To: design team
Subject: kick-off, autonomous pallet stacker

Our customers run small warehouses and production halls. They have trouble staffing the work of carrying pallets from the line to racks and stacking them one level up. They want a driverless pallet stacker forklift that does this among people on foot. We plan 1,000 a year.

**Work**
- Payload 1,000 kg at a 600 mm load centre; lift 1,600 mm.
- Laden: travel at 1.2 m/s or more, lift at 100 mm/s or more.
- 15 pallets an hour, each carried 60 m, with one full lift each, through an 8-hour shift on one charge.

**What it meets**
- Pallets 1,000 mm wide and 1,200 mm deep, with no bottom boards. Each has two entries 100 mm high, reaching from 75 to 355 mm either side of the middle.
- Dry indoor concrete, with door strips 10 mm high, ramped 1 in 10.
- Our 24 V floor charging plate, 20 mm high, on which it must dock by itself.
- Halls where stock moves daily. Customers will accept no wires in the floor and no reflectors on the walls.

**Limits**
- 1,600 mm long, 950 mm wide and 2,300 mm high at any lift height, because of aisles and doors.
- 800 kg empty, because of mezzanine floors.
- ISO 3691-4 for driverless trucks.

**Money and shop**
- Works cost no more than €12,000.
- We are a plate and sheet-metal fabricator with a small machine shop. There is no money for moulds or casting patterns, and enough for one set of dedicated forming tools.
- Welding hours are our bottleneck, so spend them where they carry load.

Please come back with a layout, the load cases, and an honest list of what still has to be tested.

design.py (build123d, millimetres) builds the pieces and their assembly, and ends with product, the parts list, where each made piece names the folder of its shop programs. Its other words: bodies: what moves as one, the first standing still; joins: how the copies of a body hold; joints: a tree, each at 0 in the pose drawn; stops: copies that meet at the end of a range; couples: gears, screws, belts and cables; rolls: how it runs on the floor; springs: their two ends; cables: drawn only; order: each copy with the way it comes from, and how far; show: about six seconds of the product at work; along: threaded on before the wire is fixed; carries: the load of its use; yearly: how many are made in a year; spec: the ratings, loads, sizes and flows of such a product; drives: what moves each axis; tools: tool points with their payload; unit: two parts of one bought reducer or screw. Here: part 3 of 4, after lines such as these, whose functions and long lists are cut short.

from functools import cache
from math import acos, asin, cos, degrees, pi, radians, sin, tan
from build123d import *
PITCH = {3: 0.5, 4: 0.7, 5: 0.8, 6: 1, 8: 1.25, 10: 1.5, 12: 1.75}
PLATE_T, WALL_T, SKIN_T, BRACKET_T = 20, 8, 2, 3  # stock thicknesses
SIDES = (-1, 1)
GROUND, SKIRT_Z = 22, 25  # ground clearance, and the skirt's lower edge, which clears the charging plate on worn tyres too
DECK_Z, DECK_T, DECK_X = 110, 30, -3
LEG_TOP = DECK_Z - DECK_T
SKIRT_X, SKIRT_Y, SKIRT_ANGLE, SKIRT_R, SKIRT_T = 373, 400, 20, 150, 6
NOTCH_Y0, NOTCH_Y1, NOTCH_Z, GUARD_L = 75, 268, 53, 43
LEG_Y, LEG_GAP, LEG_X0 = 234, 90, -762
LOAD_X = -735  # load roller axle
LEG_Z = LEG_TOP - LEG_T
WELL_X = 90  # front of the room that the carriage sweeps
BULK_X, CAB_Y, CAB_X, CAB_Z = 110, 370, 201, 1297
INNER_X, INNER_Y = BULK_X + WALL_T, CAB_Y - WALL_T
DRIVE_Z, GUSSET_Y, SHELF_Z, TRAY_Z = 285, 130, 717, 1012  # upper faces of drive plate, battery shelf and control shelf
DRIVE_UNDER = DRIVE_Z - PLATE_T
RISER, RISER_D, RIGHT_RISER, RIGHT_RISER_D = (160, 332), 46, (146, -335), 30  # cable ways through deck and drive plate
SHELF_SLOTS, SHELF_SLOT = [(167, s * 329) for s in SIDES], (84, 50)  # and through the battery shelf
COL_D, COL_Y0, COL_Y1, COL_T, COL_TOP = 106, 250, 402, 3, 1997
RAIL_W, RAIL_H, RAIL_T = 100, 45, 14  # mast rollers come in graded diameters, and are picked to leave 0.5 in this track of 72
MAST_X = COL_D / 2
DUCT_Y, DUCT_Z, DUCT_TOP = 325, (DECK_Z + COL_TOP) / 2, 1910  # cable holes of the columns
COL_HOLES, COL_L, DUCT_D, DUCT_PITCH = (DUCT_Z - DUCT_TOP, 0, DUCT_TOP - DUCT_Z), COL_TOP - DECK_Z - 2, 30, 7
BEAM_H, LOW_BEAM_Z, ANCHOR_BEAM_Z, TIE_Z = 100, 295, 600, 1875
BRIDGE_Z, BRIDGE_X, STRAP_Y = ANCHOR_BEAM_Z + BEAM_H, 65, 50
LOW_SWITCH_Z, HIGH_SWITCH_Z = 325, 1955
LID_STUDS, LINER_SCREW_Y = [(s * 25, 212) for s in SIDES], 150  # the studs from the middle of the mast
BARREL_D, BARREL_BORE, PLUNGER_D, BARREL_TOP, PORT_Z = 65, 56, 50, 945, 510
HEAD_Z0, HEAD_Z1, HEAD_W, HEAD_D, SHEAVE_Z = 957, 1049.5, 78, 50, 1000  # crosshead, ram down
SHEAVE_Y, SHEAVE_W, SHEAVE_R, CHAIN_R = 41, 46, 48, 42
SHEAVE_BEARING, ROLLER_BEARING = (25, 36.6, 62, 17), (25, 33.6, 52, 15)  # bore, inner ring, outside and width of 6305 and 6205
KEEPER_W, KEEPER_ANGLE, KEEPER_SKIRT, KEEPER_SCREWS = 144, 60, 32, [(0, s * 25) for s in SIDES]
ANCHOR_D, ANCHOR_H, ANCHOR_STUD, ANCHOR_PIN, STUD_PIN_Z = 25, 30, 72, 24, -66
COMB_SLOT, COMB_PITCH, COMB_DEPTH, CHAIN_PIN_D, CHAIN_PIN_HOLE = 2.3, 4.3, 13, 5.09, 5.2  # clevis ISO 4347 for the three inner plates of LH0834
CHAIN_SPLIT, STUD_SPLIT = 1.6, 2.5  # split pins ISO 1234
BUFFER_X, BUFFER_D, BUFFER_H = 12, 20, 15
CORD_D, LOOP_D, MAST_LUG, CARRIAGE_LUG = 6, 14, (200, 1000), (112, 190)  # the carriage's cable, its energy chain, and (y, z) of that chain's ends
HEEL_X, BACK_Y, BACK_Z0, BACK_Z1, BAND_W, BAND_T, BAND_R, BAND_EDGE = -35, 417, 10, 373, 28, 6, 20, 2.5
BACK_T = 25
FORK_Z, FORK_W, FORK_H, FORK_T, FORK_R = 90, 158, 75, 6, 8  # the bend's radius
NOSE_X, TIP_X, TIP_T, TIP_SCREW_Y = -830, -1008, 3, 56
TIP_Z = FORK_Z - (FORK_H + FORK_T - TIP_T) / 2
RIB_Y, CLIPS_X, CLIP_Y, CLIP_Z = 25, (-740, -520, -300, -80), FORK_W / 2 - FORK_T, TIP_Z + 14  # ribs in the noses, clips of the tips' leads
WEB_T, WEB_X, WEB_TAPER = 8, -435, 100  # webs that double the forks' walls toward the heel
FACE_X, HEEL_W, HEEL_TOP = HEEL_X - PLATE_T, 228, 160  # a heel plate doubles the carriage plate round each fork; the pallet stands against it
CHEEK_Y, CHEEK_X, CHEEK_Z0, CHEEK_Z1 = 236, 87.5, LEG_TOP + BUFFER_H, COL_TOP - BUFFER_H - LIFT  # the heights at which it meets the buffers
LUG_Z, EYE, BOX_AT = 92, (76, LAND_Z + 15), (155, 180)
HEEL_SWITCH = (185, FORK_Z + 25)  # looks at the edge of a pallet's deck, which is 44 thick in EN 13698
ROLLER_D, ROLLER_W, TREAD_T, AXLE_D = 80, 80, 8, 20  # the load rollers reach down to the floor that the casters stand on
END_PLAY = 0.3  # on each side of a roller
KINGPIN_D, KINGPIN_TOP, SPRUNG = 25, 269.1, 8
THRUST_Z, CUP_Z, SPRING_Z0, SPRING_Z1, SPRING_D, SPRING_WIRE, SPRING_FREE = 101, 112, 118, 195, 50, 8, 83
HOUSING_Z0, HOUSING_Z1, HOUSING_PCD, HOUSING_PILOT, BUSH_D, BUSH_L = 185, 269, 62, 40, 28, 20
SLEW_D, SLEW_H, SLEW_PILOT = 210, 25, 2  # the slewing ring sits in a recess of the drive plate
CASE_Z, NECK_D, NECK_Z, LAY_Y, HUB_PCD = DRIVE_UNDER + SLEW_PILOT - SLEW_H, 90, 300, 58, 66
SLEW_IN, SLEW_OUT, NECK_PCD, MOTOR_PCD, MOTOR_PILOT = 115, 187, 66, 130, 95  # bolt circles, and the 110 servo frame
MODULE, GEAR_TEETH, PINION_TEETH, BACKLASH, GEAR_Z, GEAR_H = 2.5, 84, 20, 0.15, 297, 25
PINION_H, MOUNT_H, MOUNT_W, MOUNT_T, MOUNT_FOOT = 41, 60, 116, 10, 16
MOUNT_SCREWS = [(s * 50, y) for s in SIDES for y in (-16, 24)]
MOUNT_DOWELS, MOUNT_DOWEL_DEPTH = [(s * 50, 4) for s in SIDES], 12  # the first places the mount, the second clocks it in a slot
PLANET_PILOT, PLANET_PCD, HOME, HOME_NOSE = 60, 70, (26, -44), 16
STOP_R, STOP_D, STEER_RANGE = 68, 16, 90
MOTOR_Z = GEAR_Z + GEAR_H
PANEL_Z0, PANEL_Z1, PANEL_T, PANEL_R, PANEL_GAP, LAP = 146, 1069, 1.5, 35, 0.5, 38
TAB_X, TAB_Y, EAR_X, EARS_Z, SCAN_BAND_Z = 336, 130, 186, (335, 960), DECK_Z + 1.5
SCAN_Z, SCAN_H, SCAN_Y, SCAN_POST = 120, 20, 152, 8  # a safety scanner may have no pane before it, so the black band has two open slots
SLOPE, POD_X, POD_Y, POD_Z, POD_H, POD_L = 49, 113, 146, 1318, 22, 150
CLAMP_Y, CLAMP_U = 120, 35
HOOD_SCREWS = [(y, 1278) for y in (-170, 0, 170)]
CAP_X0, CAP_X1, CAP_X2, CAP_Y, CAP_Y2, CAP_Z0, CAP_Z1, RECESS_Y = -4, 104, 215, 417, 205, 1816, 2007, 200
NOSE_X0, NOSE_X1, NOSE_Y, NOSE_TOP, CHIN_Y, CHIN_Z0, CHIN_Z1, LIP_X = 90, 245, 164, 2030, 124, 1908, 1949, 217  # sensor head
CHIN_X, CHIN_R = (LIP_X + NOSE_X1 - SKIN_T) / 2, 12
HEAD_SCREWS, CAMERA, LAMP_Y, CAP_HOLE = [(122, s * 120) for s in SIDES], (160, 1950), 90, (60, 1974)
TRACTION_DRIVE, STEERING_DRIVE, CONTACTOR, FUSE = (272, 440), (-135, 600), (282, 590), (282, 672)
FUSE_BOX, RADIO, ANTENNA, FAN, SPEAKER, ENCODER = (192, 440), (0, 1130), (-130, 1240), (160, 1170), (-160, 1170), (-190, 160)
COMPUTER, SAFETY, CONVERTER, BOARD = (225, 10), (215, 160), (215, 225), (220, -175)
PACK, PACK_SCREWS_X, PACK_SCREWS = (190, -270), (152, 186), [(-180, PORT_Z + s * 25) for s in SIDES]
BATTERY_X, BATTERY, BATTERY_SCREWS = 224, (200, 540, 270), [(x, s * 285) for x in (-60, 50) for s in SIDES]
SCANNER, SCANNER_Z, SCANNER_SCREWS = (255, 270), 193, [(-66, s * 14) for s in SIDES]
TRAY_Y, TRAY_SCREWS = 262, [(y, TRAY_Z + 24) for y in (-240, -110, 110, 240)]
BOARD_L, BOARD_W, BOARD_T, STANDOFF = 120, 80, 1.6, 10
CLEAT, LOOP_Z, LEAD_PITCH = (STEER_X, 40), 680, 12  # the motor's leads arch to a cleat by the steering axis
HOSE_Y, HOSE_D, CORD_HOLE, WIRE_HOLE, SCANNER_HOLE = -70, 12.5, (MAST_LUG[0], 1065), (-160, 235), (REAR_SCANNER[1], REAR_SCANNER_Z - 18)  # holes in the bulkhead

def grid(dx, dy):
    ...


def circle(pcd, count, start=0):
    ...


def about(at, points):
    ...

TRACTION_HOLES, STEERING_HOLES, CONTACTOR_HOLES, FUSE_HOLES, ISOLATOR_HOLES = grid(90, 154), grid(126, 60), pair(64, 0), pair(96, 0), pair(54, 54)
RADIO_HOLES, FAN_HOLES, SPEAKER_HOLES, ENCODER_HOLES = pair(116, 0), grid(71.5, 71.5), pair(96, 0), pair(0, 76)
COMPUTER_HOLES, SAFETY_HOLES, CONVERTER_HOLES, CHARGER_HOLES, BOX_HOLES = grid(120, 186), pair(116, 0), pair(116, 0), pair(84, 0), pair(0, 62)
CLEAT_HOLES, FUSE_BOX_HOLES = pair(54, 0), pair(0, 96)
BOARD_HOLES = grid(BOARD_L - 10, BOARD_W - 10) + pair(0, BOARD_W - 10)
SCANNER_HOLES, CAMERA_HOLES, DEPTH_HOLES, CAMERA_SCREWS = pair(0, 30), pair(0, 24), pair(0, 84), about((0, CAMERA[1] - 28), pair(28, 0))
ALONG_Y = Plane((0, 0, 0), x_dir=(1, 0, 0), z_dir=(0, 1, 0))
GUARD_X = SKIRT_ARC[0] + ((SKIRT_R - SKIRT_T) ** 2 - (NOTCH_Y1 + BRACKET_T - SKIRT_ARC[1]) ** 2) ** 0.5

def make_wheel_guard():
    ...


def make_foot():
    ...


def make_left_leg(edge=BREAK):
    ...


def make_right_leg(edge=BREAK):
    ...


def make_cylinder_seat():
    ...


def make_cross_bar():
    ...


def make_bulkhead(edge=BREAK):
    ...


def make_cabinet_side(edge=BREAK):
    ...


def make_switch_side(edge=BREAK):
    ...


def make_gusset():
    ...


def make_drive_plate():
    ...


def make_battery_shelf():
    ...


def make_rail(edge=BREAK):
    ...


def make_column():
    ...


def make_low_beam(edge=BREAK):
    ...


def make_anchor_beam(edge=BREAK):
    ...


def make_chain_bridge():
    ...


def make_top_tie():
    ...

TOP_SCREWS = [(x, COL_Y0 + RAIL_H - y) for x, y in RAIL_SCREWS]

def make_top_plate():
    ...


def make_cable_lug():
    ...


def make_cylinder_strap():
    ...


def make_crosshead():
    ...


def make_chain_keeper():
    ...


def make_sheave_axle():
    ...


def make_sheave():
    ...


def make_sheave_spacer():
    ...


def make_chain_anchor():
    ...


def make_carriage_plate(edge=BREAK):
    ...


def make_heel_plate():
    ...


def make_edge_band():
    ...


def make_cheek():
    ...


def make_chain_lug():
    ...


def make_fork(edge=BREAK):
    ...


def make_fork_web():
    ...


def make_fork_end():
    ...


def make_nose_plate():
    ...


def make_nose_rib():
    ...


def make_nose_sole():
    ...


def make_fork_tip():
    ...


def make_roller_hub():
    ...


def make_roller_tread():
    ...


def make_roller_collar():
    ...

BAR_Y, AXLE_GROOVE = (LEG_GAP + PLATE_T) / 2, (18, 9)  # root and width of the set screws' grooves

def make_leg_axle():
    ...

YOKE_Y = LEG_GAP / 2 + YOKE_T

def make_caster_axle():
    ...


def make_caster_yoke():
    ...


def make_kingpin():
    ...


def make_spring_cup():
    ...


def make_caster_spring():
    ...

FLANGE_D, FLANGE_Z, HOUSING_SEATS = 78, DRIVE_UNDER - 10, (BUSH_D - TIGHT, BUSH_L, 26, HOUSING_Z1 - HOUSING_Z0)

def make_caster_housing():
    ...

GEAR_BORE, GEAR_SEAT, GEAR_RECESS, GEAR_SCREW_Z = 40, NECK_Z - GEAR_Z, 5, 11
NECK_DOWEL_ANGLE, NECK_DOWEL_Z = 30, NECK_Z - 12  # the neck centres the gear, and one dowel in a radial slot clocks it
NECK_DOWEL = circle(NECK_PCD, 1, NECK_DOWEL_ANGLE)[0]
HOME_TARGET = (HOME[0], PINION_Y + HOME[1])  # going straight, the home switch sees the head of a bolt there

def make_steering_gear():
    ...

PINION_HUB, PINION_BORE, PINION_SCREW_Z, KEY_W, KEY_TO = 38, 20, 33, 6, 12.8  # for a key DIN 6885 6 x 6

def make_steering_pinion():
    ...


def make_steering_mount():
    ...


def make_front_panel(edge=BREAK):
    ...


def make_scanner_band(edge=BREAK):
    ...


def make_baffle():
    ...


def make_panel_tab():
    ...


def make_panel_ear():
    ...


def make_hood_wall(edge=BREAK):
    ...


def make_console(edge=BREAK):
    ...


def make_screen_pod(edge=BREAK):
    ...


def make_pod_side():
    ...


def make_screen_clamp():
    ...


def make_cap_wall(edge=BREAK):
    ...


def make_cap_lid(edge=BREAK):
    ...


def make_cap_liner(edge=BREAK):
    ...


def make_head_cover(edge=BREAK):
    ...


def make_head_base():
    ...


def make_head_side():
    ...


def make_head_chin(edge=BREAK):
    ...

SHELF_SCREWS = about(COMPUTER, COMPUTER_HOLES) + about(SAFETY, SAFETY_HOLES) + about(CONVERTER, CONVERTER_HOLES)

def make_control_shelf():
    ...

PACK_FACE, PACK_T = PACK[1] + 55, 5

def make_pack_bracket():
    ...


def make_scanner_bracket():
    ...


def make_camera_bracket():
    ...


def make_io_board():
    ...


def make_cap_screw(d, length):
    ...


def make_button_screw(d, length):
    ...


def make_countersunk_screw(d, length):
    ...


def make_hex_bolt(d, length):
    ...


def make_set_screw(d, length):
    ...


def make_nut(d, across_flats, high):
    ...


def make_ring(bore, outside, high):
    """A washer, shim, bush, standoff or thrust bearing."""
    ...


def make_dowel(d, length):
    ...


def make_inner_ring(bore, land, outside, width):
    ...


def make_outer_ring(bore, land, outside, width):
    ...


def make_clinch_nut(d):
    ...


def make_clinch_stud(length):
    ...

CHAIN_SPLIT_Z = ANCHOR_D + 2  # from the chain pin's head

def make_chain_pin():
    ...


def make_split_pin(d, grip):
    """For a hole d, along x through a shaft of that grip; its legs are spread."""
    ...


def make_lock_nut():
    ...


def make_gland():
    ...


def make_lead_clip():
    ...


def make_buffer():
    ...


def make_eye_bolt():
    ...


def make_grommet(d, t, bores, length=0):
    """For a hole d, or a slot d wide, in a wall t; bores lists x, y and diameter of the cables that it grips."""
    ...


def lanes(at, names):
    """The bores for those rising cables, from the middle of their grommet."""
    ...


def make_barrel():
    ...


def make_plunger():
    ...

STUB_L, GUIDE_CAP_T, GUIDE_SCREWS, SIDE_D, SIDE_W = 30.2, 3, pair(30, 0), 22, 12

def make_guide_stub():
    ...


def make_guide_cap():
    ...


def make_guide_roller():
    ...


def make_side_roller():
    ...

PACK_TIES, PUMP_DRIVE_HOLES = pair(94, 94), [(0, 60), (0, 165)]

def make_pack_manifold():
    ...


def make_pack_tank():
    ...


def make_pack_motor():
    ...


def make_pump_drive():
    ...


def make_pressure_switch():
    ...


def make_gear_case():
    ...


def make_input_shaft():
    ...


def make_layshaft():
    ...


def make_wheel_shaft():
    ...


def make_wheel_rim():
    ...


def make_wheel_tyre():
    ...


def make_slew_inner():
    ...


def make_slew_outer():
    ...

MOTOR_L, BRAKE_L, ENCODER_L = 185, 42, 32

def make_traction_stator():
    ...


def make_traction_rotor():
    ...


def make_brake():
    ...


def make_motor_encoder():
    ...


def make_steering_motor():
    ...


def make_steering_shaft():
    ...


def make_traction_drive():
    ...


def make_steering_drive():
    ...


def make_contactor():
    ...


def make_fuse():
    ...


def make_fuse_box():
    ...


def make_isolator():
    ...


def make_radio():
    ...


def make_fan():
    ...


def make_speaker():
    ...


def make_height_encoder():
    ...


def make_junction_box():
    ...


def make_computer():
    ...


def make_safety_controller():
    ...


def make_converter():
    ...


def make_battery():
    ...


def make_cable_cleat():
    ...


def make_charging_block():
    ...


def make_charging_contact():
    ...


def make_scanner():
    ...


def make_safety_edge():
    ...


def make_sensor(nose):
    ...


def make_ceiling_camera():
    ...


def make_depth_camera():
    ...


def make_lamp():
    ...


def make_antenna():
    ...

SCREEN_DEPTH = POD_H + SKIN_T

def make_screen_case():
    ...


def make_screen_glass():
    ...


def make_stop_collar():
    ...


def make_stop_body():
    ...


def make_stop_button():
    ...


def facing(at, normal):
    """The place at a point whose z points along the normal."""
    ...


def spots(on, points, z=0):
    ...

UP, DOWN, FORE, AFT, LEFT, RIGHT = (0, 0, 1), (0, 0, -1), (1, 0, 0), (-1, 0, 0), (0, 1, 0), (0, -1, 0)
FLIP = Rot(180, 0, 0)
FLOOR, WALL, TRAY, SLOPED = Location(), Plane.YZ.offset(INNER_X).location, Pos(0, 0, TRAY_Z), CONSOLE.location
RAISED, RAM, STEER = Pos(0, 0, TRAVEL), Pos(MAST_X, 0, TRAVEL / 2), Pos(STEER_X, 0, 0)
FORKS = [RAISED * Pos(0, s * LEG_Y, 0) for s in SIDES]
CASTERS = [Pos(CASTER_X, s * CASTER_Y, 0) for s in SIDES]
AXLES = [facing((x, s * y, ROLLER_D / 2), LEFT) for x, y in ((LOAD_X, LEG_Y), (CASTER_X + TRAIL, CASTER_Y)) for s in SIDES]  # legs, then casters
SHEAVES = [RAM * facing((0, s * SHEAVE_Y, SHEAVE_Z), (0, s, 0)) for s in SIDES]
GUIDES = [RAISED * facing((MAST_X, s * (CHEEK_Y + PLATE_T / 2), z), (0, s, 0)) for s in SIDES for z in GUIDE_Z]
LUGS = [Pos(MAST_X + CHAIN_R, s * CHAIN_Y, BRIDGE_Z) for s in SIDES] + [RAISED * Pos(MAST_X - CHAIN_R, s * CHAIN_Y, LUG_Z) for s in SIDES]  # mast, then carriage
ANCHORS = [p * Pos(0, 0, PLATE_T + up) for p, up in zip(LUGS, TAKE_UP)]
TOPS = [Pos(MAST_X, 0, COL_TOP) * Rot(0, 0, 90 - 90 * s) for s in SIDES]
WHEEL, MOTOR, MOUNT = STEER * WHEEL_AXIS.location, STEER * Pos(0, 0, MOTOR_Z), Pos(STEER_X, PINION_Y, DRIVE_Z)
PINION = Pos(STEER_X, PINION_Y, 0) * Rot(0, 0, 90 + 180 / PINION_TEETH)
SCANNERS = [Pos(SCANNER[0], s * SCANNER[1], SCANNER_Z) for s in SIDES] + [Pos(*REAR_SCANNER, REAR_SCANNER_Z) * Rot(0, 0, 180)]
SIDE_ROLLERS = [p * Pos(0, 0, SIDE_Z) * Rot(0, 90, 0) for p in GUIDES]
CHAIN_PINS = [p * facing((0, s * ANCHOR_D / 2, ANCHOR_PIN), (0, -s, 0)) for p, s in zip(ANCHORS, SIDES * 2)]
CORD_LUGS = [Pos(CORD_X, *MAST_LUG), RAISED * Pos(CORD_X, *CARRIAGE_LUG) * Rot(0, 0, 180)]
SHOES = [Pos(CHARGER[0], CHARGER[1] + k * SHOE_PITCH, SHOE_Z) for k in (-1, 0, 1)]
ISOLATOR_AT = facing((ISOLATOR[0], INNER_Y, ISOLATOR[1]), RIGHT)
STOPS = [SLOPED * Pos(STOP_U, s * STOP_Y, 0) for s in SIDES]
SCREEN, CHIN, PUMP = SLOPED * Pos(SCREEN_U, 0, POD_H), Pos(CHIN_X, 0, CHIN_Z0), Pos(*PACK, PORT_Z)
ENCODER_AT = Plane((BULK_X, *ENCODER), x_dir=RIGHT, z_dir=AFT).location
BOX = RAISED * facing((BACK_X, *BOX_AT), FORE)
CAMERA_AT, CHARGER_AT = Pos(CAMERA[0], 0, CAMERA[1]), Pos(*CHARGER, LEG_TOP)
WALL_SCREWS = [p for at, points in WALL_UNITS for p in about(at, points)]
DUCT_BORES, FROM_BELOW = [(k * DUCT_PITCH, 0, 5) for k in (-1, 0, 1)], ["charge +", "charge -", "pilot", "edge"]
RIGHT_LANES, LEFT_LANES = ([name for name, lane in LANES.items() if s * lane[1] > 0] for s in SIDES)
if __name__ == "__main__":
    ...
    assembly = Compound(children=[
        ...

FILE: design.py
        *[Pos(x, s * y, SKIRT_Z) * make_wheel_guard() for s in SIDES for x, y in ((SKIRT_X - SKIRT_T, NOTCH_Y0 - BRACKET_T / 2), (GUARD_X, NOTCH_Y1 + BRACKET_T / 2))],  # Wheel guard
        *[Pos(0, s * (SKIRT_Y - SKIRT_T - PLATE_T / 2), 0) * make_foot() for s in SIDES],  # Foot
        FLOOR * make_right_leg(),  # Right leg-1
        FLOOR * make_left_leg(),  # Left leg-1
        Pos(0, 0, GROUND) * make_cylinder_seat(),  # Cylinder seat-1
        Pos(WELL_X, 0, 0) * make_cross_bar(),  # Cross bar-1
        Pos(BULK_X, 0, 0) * make_bulkhead(),  # Bulkhead-1
        Pos(0, WALL_T / 2 - CAB_Y, 0) * make_cabinet_side(),  # Cabinet side-1
        Pos(0, CAB_Y - WALL_T / 2, 0) * make_switch_side(),  # Switch side-1
        *[Pos(0, s * GUSSET_Y, 0) * make_gusset() for s in SIDES],  # Gusset
        Pos(0, 0, DRIVE_UNDER) * make_drive_plate(),  # Drive plate-1
        Pos(0, 0, SHELF_Z - WALL_T) * make_battery_shelf(),  # Battery shelf-1
        Pos(0, 0, LEG_TOP) * make_safety_edge(),  # Safety edge-1
        *[Rot(0, 0, 90 + 90 * s) * Pos(-s * MAST_X, -COL_Y0 - RAIL_H, LEG_Z) * make_rail() for s in SIDES],  # Rail
        *[Pos(0, 0, DUCT_Z) * Rot(90 - 90 * s, 0, 0) * make_column() for s in SIDES],  # Column
        Pos(WELL_X, 0, 0) * make_low_beam(),  # Low beam-1
        Pos(WELL_X, 0, 0) * make_anchor_beam(),  # Anchor beam-1
        Pos(0, 0, BRIDGE_Z) * make_chain_bridge(),  # Chain bridge-1
        Pos(WELL_X, 0, 0) * make_top_tie(),  # Top tie-1
        *[p * make_top_plate() for p in TOPS],  # Top plate
        *[p * make_countersunk_screw(6, 16) for top in TOPS for p in spots(top, TOP_SCREWS, WALL_T)],  # Top screw
        *[facing((BUFFER_X, s * CHEEK_Y, z), way) * make_buffer() for z, way in ((LEG_TOP, UP), (COL_TOP, DOWN)) for s in SIDES],  # Buffer
        Pos(MAST_X, 0, 0) * make_barrel(),  # Cylinder barrel-1
        RAM * make_plunger(),  # Plunger-1

        Pos(MAST_X, 0, BRIDGE_Z) * make_cylinder_strap(),  # Cylinder strap-1
        *[facing((BRIDGE_X - BRACKET_T, s * STRAP_Y, BRIDGE_Z + PLATE_T / 2), AFT) * make_cap_screw(8, 14) for s in SIDES],  # Strap screw
        RAM * Pos(0, 0, SHEAVE_Z) * make_crosshead(),  # Crosshead-1
        RAM * facing((0, 0, SHEAVE_Z), LEFT) * make_sheave_axle(),  # Sheave axle-1
        *[RAM * facing((-x, 0, z), AFT) * make_set_screw(8, 10) for x, z in ((22.5, SHEAVE_Z), (24.98, HEAD_Z0 + 10))],  # Crosshead set screw
        RAM * Pos(0, 0, SHEAVE_Z) * make_chain_keeper(),  # Chain keeper-1
        *[p * make_button_screw(6, 12) for p in spots(RAM, KEEPER_SCREWS, HEAD_Z1 + BRACKET_T)],  # Keeper screw
        *[p * make_sheave() for p in SHEAVES],  # Sheave
        *[p * Pos(0, 0, z) * make_inner_ring(*SHEAVE_BEARING) for p in SHEAVES for z in (0, SHEAVE_W - SHEAVE_BEARING[3])],  # Sheave bearing inner
        *[p * Pos(0, 0, z) * make_outer_ring(*SHEAVE_BEARING) for p in SHEAVES for z in (0, SHEAVE_W - SHEAVE_BEARING[3])],  # Sheave bearing outer
        *[p * Pos(0, 0, SHEAVE_BEARING[3]) * make_sheave_spacer() for p in SHEAVES],  # Sheave spacer
        *[p * Pos(0, 0, -2) * make_ring(25, 35, 2) for p in SHEAVES],  # Sheave shim
        *[p * Pos(0, 0, SHEAVE_W) * make_ring(10.5, 30, 2.5) for p in SHEAVES],  # Sheave washer
        *[p * Pos(0, 0, SHEAVE_W + 2.5) * make_hex_bolt(10, 20) for p in SHEAVES],  # Sheave bolt
        *[p * make_chain_anchor() for p in ANCHORS],  # Chain anchor
        *[p * make_chain_pin() for p in CHAIN_PINS],  # Chain pin
        *[p * Pos(0, 0, CHAIN_SPLIT_Z) * make_split_pin(CHAIN_SPLIT, CHAIN_PIN_D) for p in CHAIN_PINS],  # Chain split pin
        *[p * Pos(0, 0, STUD_PIN_Z) * Rot(0, 0, 90) * make_split_pin(STUD_SPLIT, 12) for p in ANCHORS],  # Stud split pin
        *[p * Pos(0, 0, -10.8) * make_nut(12, 18, 10.8) for p in LUGS],  # Anchor nut
        *[p * Pos(0, 0, PLATE_T) * make_nut(12, 18, 6) for p in LUGS],  # Anchor lock nut
        *[p * make_cable_lug() for p in CORD_LUGS],  # Cable lug
        *[p * Pos(0, 0, WALL_T) * make_gland() for p in CORD_LUGS],  # Cable gland
        RAISED * Pos(HEEL_X, 0, 0) * make_carriage_plate(),  # Carriage plate-1
        RAISED * Pos(HEEL_X, 0, 0) * make_edge_band(),  # Edge band-1
        *[RAISED * Pos(0, s * CHEEK_Y, 0) * make_cheek() for s in SIDES],  # Cheek
        *[p * make_chain_lug() for p in LUGS[2:]],  # Chain lug
        *[p * Pos(FACE_X + PLATE_T / 2, 0, 0) * Rot(0, 0, 90 - 90 * s) * make_heel_plate() for p, s in zip(FORKS, SIDES)],  # Heel plate
        *[p * make_fork() for p in FORKS],  # Fork
        *[p * Pos(0, s * (CLIP_Y - WEB_T / 2), 0) * make_fork_web() for p in FORKS for s in SIDES],  # Fork web
        *[p * Pos(NOSE_X, 0, 0) * make_fork_end() for p in FORKS],  # Fork end
        *[p * Pos(0, 0, FORK_Z - FORK_T) * make_nose_plate() for p in FORKS],  # Nose plate
        *[p * Pos(0, 0, FORK_Z - FORK_H) * make_nose_sole() for p in FORKS],  # Nose sole
        *[p * Pos(0, s * RIB_Y, 0) * make_nose_rib() for p in FORKS for s in SIDES],  # Nose rib
        *[p * Pos(x, -s * (CLIP_Y - WEB_T * (x > WEB_X)), CLIP_Z) * Rot(0, 0, 90 - 90 * s) * make_lead_clip() for p, s in zip(FORKS, SIDES) for x in CLIPS_X],  # Lead clip
        *[p * Pos(0, 0, TIP_Z) * make_fork_tip() for p in FORKS],  # Fork tip
        *[p * facing((NOSE_X + FORK_T, s * TIP_SCREW_Y, TIP_Z), FORE) * make_cap_screw(6, 14) for p in FORKS for s in SIDES],  # Tip screw
        *[p * facing((NOSE_X - TIP_T, s * TIP_SCREW_Y, TIP_Z), AFT) * make_clinch_nut(6) for p in FORKS for s in SIDES],  # Tip nut
        *[p * facing((TIP_X, 0, TIP_Z), FORE) * make_sensor(TIP_T) for p in FORKS],  # Tip sensor
        *[RAISED * facing((HEEL_X, s * HEEL_SWITCH[0], HEEL_SWITCH[1]), FORE) * make_sensor(BACK_T) for s in SIDES],  # Heel sensor
        BOX * make_junction_box(),  # Junction box-1
        *[p * make_cap_screw(5, 12) for p in spots(BOX, BOX_HOLES, 4)],  # Box screw
        RAISED * facing((EYE[0], PLATE_T / 2 - CHEEK_Y, EYE[1]), LEFT) * make_eye_bolt(),  # Wire eye-1
        *[p * make_guide_stub() for p in GUIDES],  # Guide stub
        *[p * make_guide_roller() for p in GUIDES],  # Guide roller
        *[p * make_guide_cap() for p in GUIDES],  # Guide cap
        *[p * make_side_roller() for p in SIDE_ROLLERS],  # Side roller
        *[p * make_countersunk_screw(4, 10) for guide in GUIDES for p in spots(guide, GUIDE_SCREWS, STUB_L + GUIDE_CAP_T)],  # Guide screw
        *[p * Pos(0, 0, -ROLLER_W / 2) * make_roller_hub() for p in AXLES],  # Roller hub
        *[p * Pos(0, 0, -ROLLER_W / 2) * make_roller_tread() for p in AXLES],  # Roller tread
        *[p * Pos(0, 0, z) * make_inner_ring(*ROLLER_BEARING) for p in AXLES for z in (-ROLLER_W / 2, ROLLER_W / 2 - ROLLER_BEARING[3])],  # Roller bearing inner
        *[p * Pos(0, 0, z) * make_outer_ring(*ROLLER_BEARING) for p in AXLES for z in (-ROLLER_W / 2, ROLLER_W / 2 - ROLLER_BEARING[3])],  # Roller bearing outer
        *[p * end * Pos(0, 0, ROLLER_W / 2) * make_roller_collar() for p in AXLES for end in (FLIP, FLOOR)],  # Roller collar
        *[p * make_leg_axle() for p in AXLES[:2]],  # Leg axle
        *[Pos(LOAD_X, s * (LEG_Y + k * BAR_Y), (ROLLER_D + AXLE_GROOVE[0]) / 2 + 25) * make_set_screw(8, 25) for s in SIDES for k in SIDES],  # Axle set screw
        *[p * make_caster_axle() for p in AXLES[2:]],  # Caster axle
        *[p * Pos(0, 0, YOKE_Y + END_PLAY) * make_ring(8.4, 24, 2) for p in AXLES[2:]],  # Caster axle washer
        *[p * Pos(0, 0, YOKE_Y + END_PLAY + 2) * make_button_screw(8, 16) for p in AXLES[2:]],  # Caster axle screw
        *[p * make_caster_yoke() for p in CASTERS],  # Caster yoke
        *[p * make_kingpin() for p in CASTERS],  # Kingpin
        *[p * Pos(0, 0, THRUST_Z) * make_ring(25, 42, CUP_Z - THRUST_Z) for p in CASTERS],  # Thrust bearing
        *[p * make_spring_cup() for p in CASTERS],  # Spring cup
        *[p * Pos(0, 0, SPRING_Z0) * make_caster_spring() for p in CASTERS],  # Caster spring
        *[p * make_caster_housing() for p in CASTERS],  # Caster housing
        *[p * Pos(0, 0, z) * make_ring(KINGPIN_D + 0.02, BUSH_D, BUSH_L) for p in CASTERS for z in (HOUSING_Z0, HOUSING_Z1 - BUSH_L)],  # Kingpin bush
        *[p * FLIP * make_cap_screw(8, 25) for c in CASTERS for p in spots(c, circle(HOUSING_PCD, 4, 45), FLANGE_Z)],  # Housing screw
        *[p * Pos(0, 0, KINGPIN_TOP) * make_ring(10.5, 30, 2.5) for p in CASTERS],  # Kingpin washer
        *[p * Pos(0, 0, KINGPIN_TOP + 2.5) * make_cap_screw(10, 20) for p in CASTERS],  # Kingpin screw
        STEER * make_gear_case(),  # Gear case-1
        STEER * make_input_shaft(),  # Input shaft-1
        STEER * Pos(0, LAY_Y, 0) * make_layshaft(),  # Layshaft-1
        WHEEL * make_wheel_shaft(),  # Wheel shaft-1
        WHEEL * make_wheel_rim(),  # Wheel rim-1
        WHEEL * make_wheel_tyre(),  # Wheel tyre-1
        *[p * FLIP * make_cap_screw(10, 25) for p in spots(WHEEL, circle(HUB_PCD, 5, 90))],  # Wheel bolt
        STEER * Pos(0, 0, CASE_Z) * make_slew_inner(),  # Slewing ring inner-1
        STEER * Pos(0, 0, CASE_Z) * make_slew_outer(),  # Slewing ring outer-1
        *[p * make_cap_screw(8, 25) for p in spots(STEER, circle(SLEW_IN, 8, 22.5), CASE_Z + 13)],  # Inner ring screw
        *[p * make_cap_screw(8, 35) for p in spots(STEER, circle(SLEW_OUT, 8, 22.5), DRIVE_Z)],  # Outer ring screw
        STEER * Pos(0, 0, GEAR_Z) * make_steering_gear(),  # Steering gear-1
        STEER * Pos(STOP_R, 0, MOTOR_Z - 52) * make_dowel(STOP_D, 50),  # Steering stop pin-1
        STEER * Pos(*NECK_DOWEL, NECK_DOWEL_Z) * make_dowel(8, 24),  # Gear dowel-1
        MOTOR * Pos(*HOME_TARGET) * make_hex_bolt(8, 12),  # Home target-1
        *[p * make_cap_screw(8, 25) for p in spots(STEER, circle(NECK_PCD, 6), GEAR_Z + GEAR_SCREW_Z)],  # Gear screw
        MOTOR * make_traction_stator(),  # Traction motor-1
        MOTOR * make_traction_rotor(),  # Traction rotor-1
        MOTOR * Pos(0, 0, MOTOR_L) * make_brake(),  # Traction brake-1
        MOTOR * Pos(0, 0, MOTOR_L + BRAKE_L) * make_motor_encoder(),  # Traction encoder-1
        *[p * make_cap_screw(8, 25) for p in spots(MOTOR, circle(MOTOR_PCD, 4, 45), 12)],  # Motor screw
        MOUNT * make_steering_mount(),  # Steering mount-1
        MOUNT * Pos(0, 0, MOUNT_H) * make_steering_motor(),  # Steering motor-1
        PINION * Pos(0, 0, DRIVE_Z + MOUNT_H) * make_steering_shaft(),  # Steering shaft-1
        PINION * Pos(0, 0, GEAR_Z) * make_steering_pinion(),  # Steering pinion-1
        PINION * facing((-17.99, 0, GEAR_Z + PINION_SCREW_Z), AFT) * make_set_screw(6, 8),  # Pinion set screw-1
        *[p * FLIP * make_cap_screw(6, 20) for p in spots(MOUNT, circle(PLANET_PCD, 4, 45), MOUNT_H - MOUNT_T)],  # Gearbox screw
        *[p * make_cap_screw(6, 75) for p in spots(MOUNT, MOUNT_SCREWS, MOUNT_H)],  # Mount screw
        *[p * make_dowel(6, 20) for p in spots(MOUNT, MOUNT_DOWELS, -12)],  # Mount dowel
        MOUNT * Pos(*HOME, MOUNT_H - HOME_NOSE) * make_sensor(HOME_NOSE),  # Home switch-1
        *[facing((WELL_X, CHEEK_Y, z), FORE) * make_sensor(PLATE_T) for z in (LOW_SWITCH_Z, HIGH_SWITCH_Z)],  # Lift switch
        PUMP * make_pack_manifold(),  # Valve block-1
        PUMP * make_pack_tank(),  # Oil tank-1
        PUMP * make_pack_motor(),  # Pump motor-1
        PUMP * make_pump_drive(),  # Pump drive-1
        *[p * make_cap_screw(5, 12) for p in spots(PUMP * Plane.YZ.location, PUMP_DRIVE_HOLES, 65)],  # Pump drive screw
        PUMP * make_pressure_switch(),  # Pressure switch-1
        *[p * make_cap_screw(6, 75) for p in spots(PUMP, PACK_TIES, 36)],  # Pack tie screw
        Pos(0, 0, PORT_Z) * make_pack_bracket(),  # Pack bracket-1
        *[facing((x, PACK_FACE + PACK_T, PORT_Z), LEFT) * make_cap_screw(10, 20) for x in PACK_SCREWS_X],  # Pack screw
        *[p * make_cap_screw(6, 12) for p in spots(WALL, PACK_SCREWS, PACK_T)],  # Pack bracket screw
        WALL * Pos(*TRACTION_DRIVE) * make_traction_drive(),  # Traction drive-1
        WALL * Pos(*STEERING_DRIVE) * make_steering_drive(),  # Steering drive-1
        WALL * Pos(*CONTACTOR) * make_contactor(),  # Main contactor-1
        WALL * Pos(*FUSE) * make_fuse(),  # Main fuse-1
        ISOLATOR_AT * make_isolator(),  # Isolator-1
        *[p * make_cap_screw(5, 12) for p in spots(ISOLATOR_AT, ISOLATOR_HOLES, 5)],  # Isolator screw
        WALL * Pos(*FUSE_BOX) * make_fuse_box(),  # Fuse box-1
        WALL * Pos(*RADIO) * make_radio(),  # Radio-1
        WALL * Pos(*SPEAKER) * make_speaker(),  # Speaker-1
        *[p * make_cap_screw(5, 12) for p in spots(WALL, WALL_SCREWS, 5)],  # Unit screw
        WALL * Pos(*FAN) * make_fan(),  # Fan-1
        *[p * make_cap_screw(4, 30) for p in spots(WALL, about(FAN, FAN_HOLES), 25)],  # Fan screw
        ENCODER_AT * make_height_encoder(),  # Height encoder-1
        *[p * make_cap_screw(5, 12) for p in spots(ENCODER_AT, ENCODER_HOLES, 5)],  # Encoder screw
        WALL * Pos(HOSE_Y, PORT_Z, -WALL_T) * make_grommet(DUCT_D, WALL_T, [(0, 0, HOSE_D)]),  # Hose grommet-1
        *[WALL * Pos(s * DUCT_Y, DUCT_Z, -WALL_T) * make_grommet(DUCT_D, WALL_T, DUCT_BORES) for s in SIDES],  # Duct grommet
        *[facing((COL_D - COL_T, s * DUCT_Y, DUCT_TOP), FORE) * make_grommet(DUCT_D, COL_T, DUCT_BORES) for s in SIDES],  # Column grommet
        facing((CAP_X2 - SKIN_T, *CAP_HOLE), FORE) * make_grommet(DUCT_D, SKIN_T, DUCT_BORES),  # Cap grommet-1
        Pos(*RISER, LEG_TOP) * make_grommet(RISER_D, DECK_T, lanes(RISER, FROM_BELOW)),  # Deck grommet-1
        Pos(*RISER, DRIVE_UNDER) * make_grommet(RISER_D, PLATE_T, lanes(RISER, [*FROM_BELOW, "left scanner"])),  # Left plate grommet-1
        Pos(*RIGHT_RISER, DRIVE_UNDER) * make_grommet(RIGHT_RISER_D, PLATE_T, lanes(RIGHT_RISER, ["right scanner", "rear scanner", "encoder"])),  # Right plate grommet-1
        Pos(*SHELF_SLOTS[1], SHELF_Z - WALL_T) * make_grommet(SHELF_SLOT[1], WALL_T, lanes(SHELF_SLOTS[1], LEFT_LANES), SHELF_SLOT[0]),  # Left shelf grommet-1
        Pos(*SHELF_SLOTS[0], SHELF_Z - WALL_T) * make_grommet(SHELF_SLOT[1], WALL_T, lanes(SHELF_SLOTS[0], RIGHT_LANES), SHELF_SLOT[0]),  # Right shelf grommet-1
        *[WALL * Pos(*p, -WALL_T) * make_grommet(16, WALL_T, [(0, 0, CORD_D)]) for p in (CORD_HOLE, SCANNER_HOLE)],  # Cord grommet
        WALL * Pos(*WIRE_HOLE, -WALL_T) * make_grommet(16, WALL_T, [(0, 0, 5)]),  # Encoder grommet-1
        *[p * facing((NOSE_X, 0, TIP_Z), FORE) * make_grommet(16, FORK_T, [(0, 0, 4)]) for p in FORKS],  # Fork grommet
        *[p * make_scanner() for p in SCANNERS],  # Safety scanner
        *[p * make_scanner_bracket() for p in SCANNERS],  # Scanner bracket
        *[p * make_cap_screw(5, 10) for c in SCANNERS for p in spots(c, SCANNER_HOLES, BRACKET_T)],  # Scanner screw
        *[p * FLIP * make_cap_screw(5, 12) for c in SCANNERS for p in spots(c, SCANNER_SCREWS, DRIVE_UNDER - BRACKET_T - SCANNER_Z)],  # Scanner bracket screw
        CHARGER_AT * make_charging_block(),  # Charging block-1
        *[p * make_charging_contact() for p in SHOES],  # Charging contact
        *[p * FLIP * make_cap_screw(6, 25) for p in spots(CHARGER_AT, CHARGER_HOLES, -14)],  # Charger screw
        Pos(*CLEAT, SHELF_Z - WALL_T) * make_cable_cleat(),  # Cable cleat-1
        *[p * FLIP * make_cap_screw(6, 20) for p in spots(FLOOR, about(CLEAT, CLEAT_HOLES), SHELF_Z - WALL_T - 13)],  # Cleat screw
        Pos(BATTERY_X, 0, SHELF_Z) * make_battery(),  # Battery-1
        *[p * make_cap_screw(8, 12) for p in spots(Pos(BATTERY_X, 0, SHELF_Z), BATTERY_SCREWS, 4)],  # Battery screw
        FLOOR * make_control_shelf(),  # Control shelf-1
        *[p * make_cap_screw(6, 10) for p in spots(WALL, TRAY_SCREWS, BRACKET_T)],  # Shelf screw
        TRAY * Pos(*COMPUTER) * make_computer(),  # Navigation computer-1
        TRAY * Pos(*SAFETY) * make_safety_controller(),  # Safety controller-1
        TRAY * Pos(*CONVERTER) * make_converter(),  # Converter-1
        *[p * make_cap_screw(4, 8) for p in spots(TRAY, SHELF_SCREWS, 3)],  # Control screw
        *[p * FLIP * make_clinch_nut(4) for p in spots(TRAY, SHELF_SCREWS, -BRACKET_T)],  # Control nut
        *[TRAY * Pos(TAB_X, s * TAB_Y, -BRACKET_T) * make_clinch_stud(12) for s in SIDES],  # Shelf stud
        *[p * make_ring(3, 4.2, STANDOFF + BRACKET_T) for p in spots(TRAY, about(BOARD, BOARD_HOLES), -BRACKET_T)],  # Standoff
        TRAY * Pos(*BOARD, STANDOFF) * make_io_board(),  # IO board-1
        *[p * make_cap_screw(3, 8) for p in spots(TRAY, about(BOARD, BOARD_HOLES), STANDOFF + BOARD_T)],  # Board screw
        Pos(0, 0, PANEL_Z0) * make_front_panel(),  # Front panel-1
        Pos(0, 0, SCAN_BAND_Z) * make_scanner_band(),  # Scanner band-1
        *[Pos(0, 0, SCAN_Z + SCAN_H / 2) * p * make_baffle() for p in (FLIP, Pos())],  # Baffle
        *[Pos(TAB_X, s * TAB_Y, z) * make_panel_tab() for z in (DRIVE_Z, TRAY_Z) for s in SIDES],  # Panel tab
        *[Pos(TAB_X, s * TAB_Y, DRIVE_Z - 15) * make_dowel(6, 24) for s in SIDES],  # Panel pin
        *[Pos(0, 0, z) * make_panel_ear() for z in EARS_Z],  # Panel ear
        *[facing((EAR_X, INNER_Y - BRACKET_T, z), RIGHT) * make_clinch_nut(6) for z in EARS_Z],  # Ear nut
        *[facing((EAR_X, CAB_Y, z), LEFT) * make_button_screw(6, 16) for z in EARS_Z],  # Panel screw
        FLOOR * make_hood_wall(),  # Hood wall-1
        FLOOR * make_console(),  # Console-1
        FLOOR * make_screen_pod(),  # Screen pod-1
        *[Pos(0, s * (POD_Y - SKIN_T / 2), 0) * make_pod_side() for s in SIDES],  # Pod side
        *[facing((BULK_X - SKIN_T, *p), AFT) * make_button_screw(6, 10) for p in HOOD_SCREWS],  # Hood screw
        SCREEN * make_screen_case(),  # Touchscreen-1
        SCREEN * make_screen_glass(),  # Screen glass-1
        *[SCREEN * Pos(0, s * CLAMP_Y, -SCREEN_DEPTH - BRACKET_T) * Rot(0, 0, 90 - 90 * s) * make_screen_clamp() for s in SIDES],  # Screen clamp
        *[p * FLIP * make_cap_screw(4, 10) for p in spots(SCREEN, grid(2 * CLAMP_U, 2 * CLAMP_Y), -SCREEN_DEPTH - BRACKET_T)],  # Clamp screw
        *[p * make_stop_collar() for p in STOPS],  # Stop collar
        *[p * make_stop_body() for p in STOPS],  # Stop switch
        *[p * make_stop_button() for p in STOPS],  # Stop button
        *[p * Pos(0, 0, -SKIN_T - 4) * make_nut(22, 27, 4) for p in STOPS],  # Stop nut
        FLOOR * make_cap_wall(),  # Cap wall-1
        FLOOR * make_cap_lid(),  # Cap lid-1
        FLOOR * make_cap_liner(),  # Cap liner-1
        *[p * FLIP * make_clinch_stud(20) for top in TOPS for p in spots(top, LID_STUDS, CAP_Z1 - COL_TOP)],  # Lid stud
        *[p * FLIP * make_lock_nut() for top in TOPS for p in spots(top, LID_STUDS)],  # Lid nut
        *[facing((WELL_X + PLATE_T / 2, s * LINER_SCREW_Y, TIE_Z - SKIN_T), DOWN) * make_button_screw(6, 12) for s in SIDES],  # Liner screw
        *[p * make_clinch_nut(5) for p in spots(FLOOR, HEAD_SCREWS, CAP_Z1 + SKIN_T)],  # Head nut
        *[p * FLIP * make_button_screw(5, 8) for p in spots(FLOOR, HEAD_SCREWS, CAP_Z1 - SKIN_T)],  # Head screw
        facing((BULK_X, *ANTENNA), AFT) * make_antenna(),  # Antenna-1
        Pos(0, 0, CAP_Z1) * make_head_base(),  # Head base-1
        FLOOR * make_head_cover(),  # Head cover-1
        *[Pos(0, s * (NOSE_Y - SKIN_T / 2), 0) * make_head_side() for s in SIDES],  # Head side
        Pos(CHIN_X, 0, 0) * make_head_chin(),  # Head chin-1
        CHIN * Pos(0, 0, SKIN_T) * make_depth_camera(),  # Depth camera-1
        *[p * FLIP * make_button_screw(3, 6) for p in spots(CHIN, DEPTH_HOLES)],  # Depth camera screw
        CHIN * Pos(0, LAMP_Y, 0) * FLIP * make_lamp(),  # Warning lamp-1
        *[p * make_nut(12, 17, 4) for p in (WALL * Pos(*ANTENNA), CHIN * Pos(0, LAMP_Y, SKIN_T))],  # Panel nut
        CAMERA_AT * make_ceiling_camera(),  # Ceiling camera-1
        CAMERA_AT * make_camera_bracket(),  # Camera bracket-1
        *[p * FLIP * make_cap_screw(4, 10) for p in spots(CAMERA_AT, CAMERA_HOLES, -BRACKET_T)],  # Camera screw
        *[facing((BULK_X + BRACKET_T, *p), FORE) * make_cap_screw(5, 12) for p in CAMERA_SCREWS],  # Camera bracket screw
    ])


# ---- The product
def copies(name, *numbers):
    """copies("Pin", 2) is Pin-1 and Pin-2; with two numbers, those from the first to the second."""
    return [f"{name}-{k}" for k in range(numbers[0] if len(numbers) > 1 else 1, numbers[-1] + 1)]


def made(name, material, finish, **more):
    return {name: {"folder": name.lower().replace(" ", "_"), "material": material, "finish": finish, **more}}


def unit(name, finish, grams, material="steel", **more):
    return {"bought": name, "finish": finish, "material": material, "grams": grams, **more}


def threads(d, z0, z1, points=((0, 0),), male=False, pitch=None, on=Plane.XY):
    return [{"male": male, "d": d, "pitch": pitch or PITCH[d], "from": tuple(on.from_local_coords((*p, z0))), "to": tuple(on.from_local_coords((*p, z1)))} for p in points]


def put(names, way=UP, travel=100):
    return {"put": [names] if isinstance(names, str) else names, "from": way, "travel": travel}


def bring(names, *moves):
    return {"put": [names] if isinstance(names, str) else names, "path": moves}


def first(*names):
    return {"put": list(names)}


def group(name, *steps):
    return {"group": name, "steps": list(steps)}

def hinge(name, on, at, axis, **more):
    return {"name": name, "type": "hinge", "on": on, "moves": name, "at": tuple(at), "axis": axis, **more}


BLACK, BLUE, ZINC = "#333436 paint", "#2b83ff paint", "zinc steel"
S355, S235, DC01, C45, FREE = "structural steel S355", "mild steel S235", "steel DC01", "steel C45", "free-cutting steel 11SMnPb30"
STAINLESS, CRMO, ALUMINIUM = "stainless steel 304", "alloy steel 42CrMo4", "aluminium 6061-T6"
CHASSIS = ["Deck", "Foot", "Right leg", "Left leg", "Cylinder seat", "Cross bar", "Bulkhead", "Cabinet side", "Switch side", "Gusset", "Drive plate", "Battery shelf",
           "Low beam", "Anchor beam", "Chain bridge", "Cable lug"]
CARRIAGE = ["Carriage plate", "Heel plate", "Edge band", "Cheek", "Chain lug", "Fork", "Fork web", "Fork end", "Nose plate", "Nose rib", "Nose sole"]
MADE = [
    (CHASSIS + CARRIAGE, S355, BLACK),
    (["Skirt"], S235, BLACK),
    (["Wheel guard"], STAINLESS, "stainless steel"),
    (["Rail", "Top tie", "Top plate", "Caster yoke", "Kingpin"], S355, BLUE),
    (["Column", "Fork tip"], S235, BLUE),
    (["Front panel", "Panel tab", "Panel ear", "Head cover", "Head base", "Head side", "Head chin"], DC01, BLUE),
    (["Hood wall", "Console", "Screen pod", "Pod side", "Cap wall", "Cap lid", "Cap liner", "Scanner band", "Baffle"], DC01, BLACK),
    (["Cylinder strap", "Chain keeper", "Control shelf", "Pack bracket", "Scanner bracket", "Camera bracket", "Screen clamp"], S235, ZINC),
    (["Crosshead", "Sheave", "Leg axle", "Caster axle"], C45, ZINC),
    (["Steering gear"], C45, "blackened steel"),
    (["Sheave axle", "Steering pinion"], CRMO, "blackened steel"),
    (["Sheave spacer", "Roller collar", "Spring cup", "Caster housing"], FREE, ZINC),
    (["Caster spring"], "spring steel", "blackened steel"),
    (["Steering mount"], ALUMINIUM, "aluminium"),
    (["IO board"], "FR4", "green plastic"),
]
STANDARD = {  # all screws of the running gear, the lift and the drives go in with medium thread locker
    "ISO4762 M3x8": ["Board screw"], "ISO4762 M4x8": ["Control screw"], "ISO4762 M4x10": ["Clamp screw", "Camera screw"], "ISO4762 M4x30": ["Fan screw"],
    "ISO4762 M5x10": ["Scanner screw"], "ISO4762 M5x12": ["Box screw", "Unit screw", "Isolator screw", "Pump drive screw", "Encoder screw", "Camera bracket screw", "Scanner bracket screw"],
    "ISO4762 M6x10": ["Shelf screw"], "ISO4762 M6x12": ["Pack bracket screw"], "ISO4762 M6x14": ["Tip screw"], "ISO4762 M6x20": ["Gearbox screw", "Cleat screw"], "ISO4762 M6x25": ["Charger screw"],
    "ISO4762 M6x75": ["Mount screw", "Pack tie screw"],  # the tie screws come with the power pack
    "ISO4762 M8x12": ["Battery screw"], "ISO4762 M8x14": ["Strap screw"], "ISO4762 M8x25": ["Housing screw", "Inner ring screw", "Gear screw", "Motor screw"],
    "ISO4762 M8x35": ["Outer ring screw"], "ISO4762 M10x20": ["Kingpin screw", "Pack screw"], "ISO4762 M10x25": ["Wheel bolt"],
    "ISO10642 M4x10": ["Guide screw"], "ISO10642 M6x16": ["Top screw"],
    "ISO7380 M3x6": ["Depth camera screw"], "ISO7380 M5x8": ["Head screw"], "ISO7380 M6x10": ["Hood screw"], "ISO7380 M6x12": ["Liner screw", "Keeper screw"], "ISO7380 M6x16": ["Panel screw"],
    "ISO7380 M8x16": ["Caster axle screw"],
    "ISO4017 M8x12": ["Home target"], "ISO4017 M10x20": ["Sheave bolt"], "ISO4026 M6x8": ["Pinion set screw"], "ISO4026 M8x10": ["Crosshead set screw"], "ISO4026 M8x25": ["Axle set screw"],
    "ISO4032 M12": ["Anchor nut"], "ISO4035 M12": ["Anchor lock nut"], "ISO7040 M6": ["Lid nut"], "GLAND M12": ["Cable gland"],
    "CLINCH M4": ["Control nut"], "CLINCH M5": ["Head nut"], "CLINCH M6": ["Tip nut", "Ear nut"], "STUD M6x12": ["Shelf stud"], "STUD M6x20": ["Lid stud"], "STANDOFF M3x13": ["Standoff"],
    "ISO2338 6x20": ["Mount dowel"], "ISO2338 6x24": ["Panel pin"], "ISO2338 8x24": ["Gear dowel"], "ISO2338 16x50": ["Steering stop pin"],
    "BEARING 6205": ["Roller bearing inner", "Roller bearing outer"],
}
CYLINDER = "hydraulic plunger cylinder 50 x 805, 180 bar, with end stop and burst valve"
GUIDE = "combined mast roller bearing 71.5, with adjustable side-thrust roller and weld-in stub 35"
LOAD_ROLLER = "load roller 80 x 80, 600 kg at 6 km/h, cast polyurethane 92 Shore A bonded to a steel core"
SHEAVE_BALLS = "sealed ball bearing 6305-2RS, 25 x 62 x 17"
REDUCER = "vertical wheel drive gearbox, helical and bevel, 21:1, 250 N m, on taper roller bearings"
DRIVE_WHEEL = "polyurethane drive wheel 200 x 70, 800 kg"
SLEWING = "sealed four-point slewing ring bearing 90 x 210 x 25"
SERVO = "servo motor 24 V 1.5 kW 3000 rpm, 110 frame, with 8 N m spring brake and safety encoder"
GEARMOTOR = "servo gearmotor 24 V 400 W with 40:1 planetary gearbox and absolute safety encoder"
POWER_PACK = "hydraulic power pack 24 V 2.2 kW, 7 l/min, 150 bar, 3.6 l tank, with pressure switch, and check, relief and pressure-compensated proportional lowering valves"
TOUCHSCREEN, CHARGING, STOP = "panel touchscreen 12 inch 24 V 8 W", "charging collector 24 V 100 A, sprung, with pilot contact", "emergency stop switch 22 mm, two NC contacts, latching"
barrel_thread = lambda nose: threads(12, nose, 0, male=True, pitch=1)
UNITS = {
    "Safety edge": unit("rubber safety contact edge 30 x 10, self-adhesive", "#333436 rubber", 450, "rubber NBR"),
    "Buffer": unit("rubber buffer 20 x 15 with M6 stud", "black rubber", 12, "rubber NR", threads=threads(6, 0, -6, male=True)),
    "Cylinder barrel": unit(CYLINDER, "black paint", 6600),
    "Plunger": unit(CYLINDER, "chrome", 13900),
    "Sheave bearing inner": unit(SHEAVE_BALLS, "steel", 80),
    "Sheave bearing outer": unit(SHEAVE_BALLS, "steel", 150),
    "Sheave shim": unit("shim ring DIN 988 25 x 35 x 2", ZINC, 7),
    "Chain pin": unit("hardened anchor pin 5.09 for leaf chain LH0834, with head and split pin hole", "steel", 6),
    "Chain split pin": unit("split pin ISO 1234 1.6 x 10", ZINC, 0.13),
    "Stud split pin": unit("split pin ISO 1234 2.5 x 20", ZINC, 0.6),
    "Roller hub": unit(LOAD_ROLLER, BLUE, 860),
    "Roller tread": unit(LOAD_ROLLER, "#2b6fff plastic", 170, "polyurethane"),
    "Lead clip": unit("weld-on cable clip 4 mm", BLACK, 2),
    "Sheave washer": unit("large washer ISO 7093 M10", ZINC, 12),
    "Kingpin washer": unit("large washer ISO 7093 M10", ZINC, 12),
    "Caster axle washer": unit("large washer ISO 7093 M8", ZINC, 6),
    "Thrust bearing": unit("thrust ball bearing 51105", "steel", 56),
    "Kingpin bush": unit("wrapped bronze bush 25 x 28 x 20", "bronze", 21, "bronze"),
    "Guide stub": unit(GUIDE, "steel", 350, threads=threads(4, STUB_L, STUB_L - 10, GUIDE_SCREWS)),
    "Guide cap": unit(GUIDE, "steel", 45),
    "Side roller": unit(GUIDE, "steel", 33),
    "Guide roller": unit(GUIDE, "steel", 450),
    "Wire eye": unit("eye bolt M6", ZINC, 20, threads=threads(6, 0, -12, male=True)),
    "Tip sensor": unit("photoelectric sensor M12 24 V, short nose", "nickel", 30, "brass", threads=barrel_thread(TIP_T)),
    "Heel sensor": unit("photoelectric sensor M12 24 V", "nickel", 30, "brass", threads=barrel_thread(BACK_T)),
    "Home switch": unit("inductive sensor M12 24 V, 4 mm range", "nickel", 30, "brass", threads=barrel_thread(HOME_NOSE)),
    "Lift switch": unit("inductive sensor M12 24 V, 4 mm range", "nickel", 30, "brass", threads=barrel_thread(PLATE_T)),
    "Junction box": unit("sensor junction box, four ports", "yellow plastic", 80, "PA6"),
    "Gear case": unit(REDUCER, "dark grey paint", 14500, "cast iron", threads=threads(8, CASE_Z, CASE_Z - 13, circle(SLEW_IN, 8, 22.5)) + threads(8, NECK_Z, NECK_Z - 20, circle(NECK_PCD, 6))),
    "Input shaft": unit(REDUCER, "steel", 400),
    "Layshaft": unit(REDUCER, "steel", 870),
    "Wheel shaft": unit(REDUCER, "steel", 2500, threads=threads(10, 10, 25.9, circle(HUB_PCD, 5, 90))),
    "Wheel rim": unit(DRIVE_WHEEL, BLUE, 4700, "cast iron"),
    "Wheel tyre": unit(DRIVE_WHEEL, "#2b6fff plastic", 730, "polyurethane"),
    "Slewing ring inner": unit(SLEWING, "steel", 1700),
    "Slewing ring outer": unit(SLEWING, "steel", 2950, threads=threads(8, SLEW_H, 3, circle(SLEW_OUT, 8, 22.5))),
    "Traction motor": unit(SERVO, "black paint", 5600, "aluminium"),
    "Traction rotor": unit(SERVO, "steel", 2400),
    "Traction brake": unit(SERVO, ZINC, 1800),
    "Traction encoder": unit(SERVO, "black plastic", 200, "PA6"),
    "Steering motor": unit(GEARMOTOR, "black paint", 3900, "aluminium", threads=threads(6, 0, 12, circle(PLANET_PCD, 4, 45))),
    "Steering shaft": unit(GEARMOTOR, "steel", 240),
    "Valve block": unit(POWER_PACK, "aluminium", 2900, "aluminium", threads=threads(10, 55, 35, [(x - PACK[0], 0) for x in PACK_SCREWS_X], on=ALONG_Y)),
    "Oil tank": unit(POWER_PACK, "white plastic", 3600, "HDPE", threads=threads(6, -27, -41, PACK_TIES)),  # with its oil; the threads are in a steel collar
    "Pump motor": unit(POWER_PACK, "black paint", 7600, threads=threads(5, 60, 50, PUMP_DRIVE_HOLES, on=Plane.YZ)),
    "Pump drive": unit("DC motor speed controller 24 V 200 A, PWM input", "aluminium", 700, "aluminium"),
    "Pressure switch": unit(POWER_PACK, "brass", 70, "brass"),
    "Traction drive": unit("servo drive 24 V 80 A, 200 A peak, CANopen Safety, with safe stop and safely limited speed", "dark grey paint", 1100, "aluminium"),
    "Steering drive": unit("servo drive 24 V 20 A, 60 A peak, CANopen Safety, with safe stop and safe position", "dark grey paint", 450, "aluminium"),
    "Main contactor": unit("contactor 24 V 400 A, with precharge relay and resistor", "black plastic", 550, "PA6"),
    "Main fuse": unit("fuse 250 A in its holder", "black plastic", 120, "PA6"),
    "Fuse box": unit("fuse box with two blade fuses, 10 A and 40 A", "black plastic", 90, "PA6"),
    "Isolator": unit("battery isolator switch 400 A, lockable", "red plastic", 280, "PA6"),
    "Radio": unit("Wi-Fi and 5G router 24 V 6 W", "dark grey paint", 300, "aluminium"),
    "Speaker": unit("voice alarm speaker 24 V 10 W", "black plastic", 250, "ABS"),
    "Fan": unit("fan 80 mm 24 V 2 W", "black plastic", 85, "PBT"),
    "Height encoder": unit("draw-wire safety encoder 2 m, CANopen Safety, 24 V", "aluminium", 450, "aluminium"),
    **{f"{name} grommet": unit(f"split rubber cable grommet {size}", "black rubber", grams, "rubber EPDM") for name, size, grams in (
        ("Hose", "30 x 8", 8), ("Duct", "30 x 8, three ways", 9), ("Column", "30 x 3", 5), ("Cap", "30 x 2", 4), ("Cord", "16 x 8, bore 6", 2), ("Encoder", "16 x 8, bore 5", 2),
        ("Fork", "16 x 6", 2), ("Deck", "46 x 30", 58), ("Left plate", "46 x 20", 40), ("Right plate", "30 x 20", 16),
        ("Left shelf", "84 x 50, twelve ways", 40), ("Right shelf", "84 x 50, six ways", 46))},
    "Cable cleat": unit("block clamp for four cables, 6 to 8 mm", "black plastic", 35, "PP"),
    "Safety scanner": unit("safety laser scanner 270 degrees 10 m, 24 V 4 W", "black plastic", 280, "PC", threads=threads(5, 0, -10, SCANNER_HOLES)),
    "Charging block": unit(CHARGING, "black plastic", 380, "PA6"),
    "Charging contact": unit(CHARGING, "copper", 140, "copper"),
    "Battery": unit("LiFePO4 battery 24 V 180 Ah with BMS protection and thermistors", "dark grey paint", 58000),  # its charging pole is fused, and live only while the pilot contact is closed
    "Navigation computer": unit("fanless navigation computer 24 V 35 W", "aluminium", 1400, "aluminium"),
    "Safety controller": unit("safety controller 24 V 4 W, two channels", "yellow plastic", 300, "PC"),
    "Converter": unit("isolated DC converter 24 V to 24 V 150 W", "aluminium", 350, "aluminium"),
    "Touchscreen": unit(TOUCHSCREEN, "black plastic", 900, "ABS", threads=threads(4, -SCREEN_DEPTH, 8 - SCREEN_DEPTH, grid(2 * CLAMP_U, 2 * CLAMP_Y))),
    "Screen glass": unit(TOUCHSCREEN, "#7fdcff plastic", 90, "glass"),
    "Stop collar": unit("emergency stop legend plate 70 mm", "#ffe014 plastic", 10, "ABS"),
    "Stop switch": unit(STOP, "#f8402a plastic", 35, "PA6", threads=threads(22, 0, -16, male=True, pitch=1)),
    "Stop button": unit(STOP, "#f8402a plastic", 20, "PA6"),
    "Stop nut": unit("ring nut M22 x 1", "nickel", 8, "brass", threads=threads(22, 0, 4, pitch=1)),
    "Panel nut": unit("panel nut M12 x 1", "nickel", 4, "brass", threads=threads(12, 0, 4, pitch=1)),
    "Antenna": unit("flat Wi-Fi and 5G antenna", "black plastic", 40, "ABS", threads=threads(12, 0, -14, male=True, pitch=1)),
    "Warning lamp": unit("LED warning lamp 24 V 1 W, M12", "orange plastic", 15, "PC", threads=threads(12, 0, -24, male=True, pitch=1)),
    "Depth camera": unit("depth camera 5 V 3 W, USB", "black paint", 75, "aluminium", threads=threads(3, 0, 6, DEPTH_HOLES)),
    "Ceiling camera": unit("navigation camera 24 V 3 W, Ethernet", "black paint", 160, "aluminium", threads=threads(4, 0, 8, CAMERA_HOLES)),
}
PIECES = {key: value for names, material, finish in MADE for name in names for key, value in made(name, material, finish).items()}
PIECES |= made("Chain anchor", CRMO, ZINC, threads=threads(12, -3, -ANCHOR_STUD, male=True))
PIECES |= {name: {"bought": size} for size, names in STANDARD.items() for name in names} | UNITS

BOTH = ((1, -1, "right"), (2, 1, "left"))  # number of the copy, side, and its name as seen going toward +x
ROLLERS = ["right load roller", "left load roller", "right caster roller", "left caster roller"]
SHOE_BODIES = ["plus shoe", "pilot shoe", "minus shoe"]
GUIDE_BODIES = [f"{side} {level} guide" for side in ("right", "left") for level in ("lower", "upper")]


def two(name, k):
    """The k-th pair of copies."""
    return copies(name, 2 * k - 1, 2 * k)


BODIES = {
    "frame": ["Deck-1"],
    "lift": ["Carriage plate-1", "Edge band-1", "Junction box-1", "Wire eye-1", "Cable lug-2", "Cable gland-2", *copies("Fork grommet", 2), *copies("Lead clip", 8), *copies("Guide screw", 8)]
    + [c for name in ("Fork web", "Nose rib", "Tip screw", "Tip nut", "Guide stub", "Guide cap") for c in copies(name, 4)]
    + [c for name in ("Cheek", "Chain lug", "Heel plate", "Fork", "Fork end", "Nose plate", "Nose sole", "Fork tip", "Tip sensor", "Heel sensor", "Box screw") for c in copies(name, 2)]
    + [c for name in ("Chain anchor", "Chain pin", "Chain split pin", "Stud split pin", "Anchor nut", "Anchor lock nut") for c in copies(name, 3, 4)],
    "ram": ["Plunger-1", "Crosshead-1", "Chain keeper-1", "Sheave axle-1", *copies("Sheave bearing inner", 4)]
    + [c for name in ("Crosshead set screw", "Keeper screw", "Sheave spacer", "Sheave shim", "Sheave washer", "Sheave bolt") for c in copies(name, 2)],
    "steering": ["Gear case-1", "Slewing ring inner-1", "Steering gear-1", "Steering stop pin-1", "Traction motor-1", "Traction brake-1", "Traction encoder-1",
                 "Home target-1", "Gear dowel-1", *copies("Inner ring screw", 8), *copies("Gear screw", 6), *copies("Motor screw", 4)],
    "pinion": ["Steering shaft-1", "Steering pinion-1", "Pinion set screw-1"],
    "traction": ["Wheel shaft-1", "Wheel rim-1", "Wheel tyre-1", *copies("Wheel bolt", 5)],
    "layshaft": ["Layshaft-1"],
    "rotor": ["Traction rotor-1", "Input shaft-1"],
    **{name: [f"Guide roller-{k}"] for k, name in enumerate(GUIDE_BODIES, 1)},
    **{f"{name} side": [f"Side roller-{k}"] for k, name in enumerate(GUIDE_BODIES, 1)},
    **{name: [f"Charging contact-{k}"] for k, name in enumerate(SHOE_BODIES, 1)},
    **{name: [f"Roller hub-{k}", f"Roller tread-{k}", *two("Roller bearing outer", k)] for k, name in enumerate(ROLLERS, 1)},
    **{f"{side} sheave": [f"Sheave-{k}", *two("Sheave bearing outer", k)] for k, s, side in BOTH},
    **{f"{side} stop": [f"Stop button-{k}"] for k, s, side in BOTH},
    # The cup and the thrust bearing's upper ring rise with the caster but stand still under the spring as it swivels
    **{f"{side} caster": [f"{name}-{k}" for name in ("Caster yoke", "Kingpin", "Thrust bearing", "Spring cup", "Kingpin washer", "Kingpin screw", "Caster axle", "Caster axle washer", "Caster axle screw")]
       + [*two("Roller bearing inner", k + 2), *two("Roller collar", k + 2)] for k, s, side in BOTH},
}
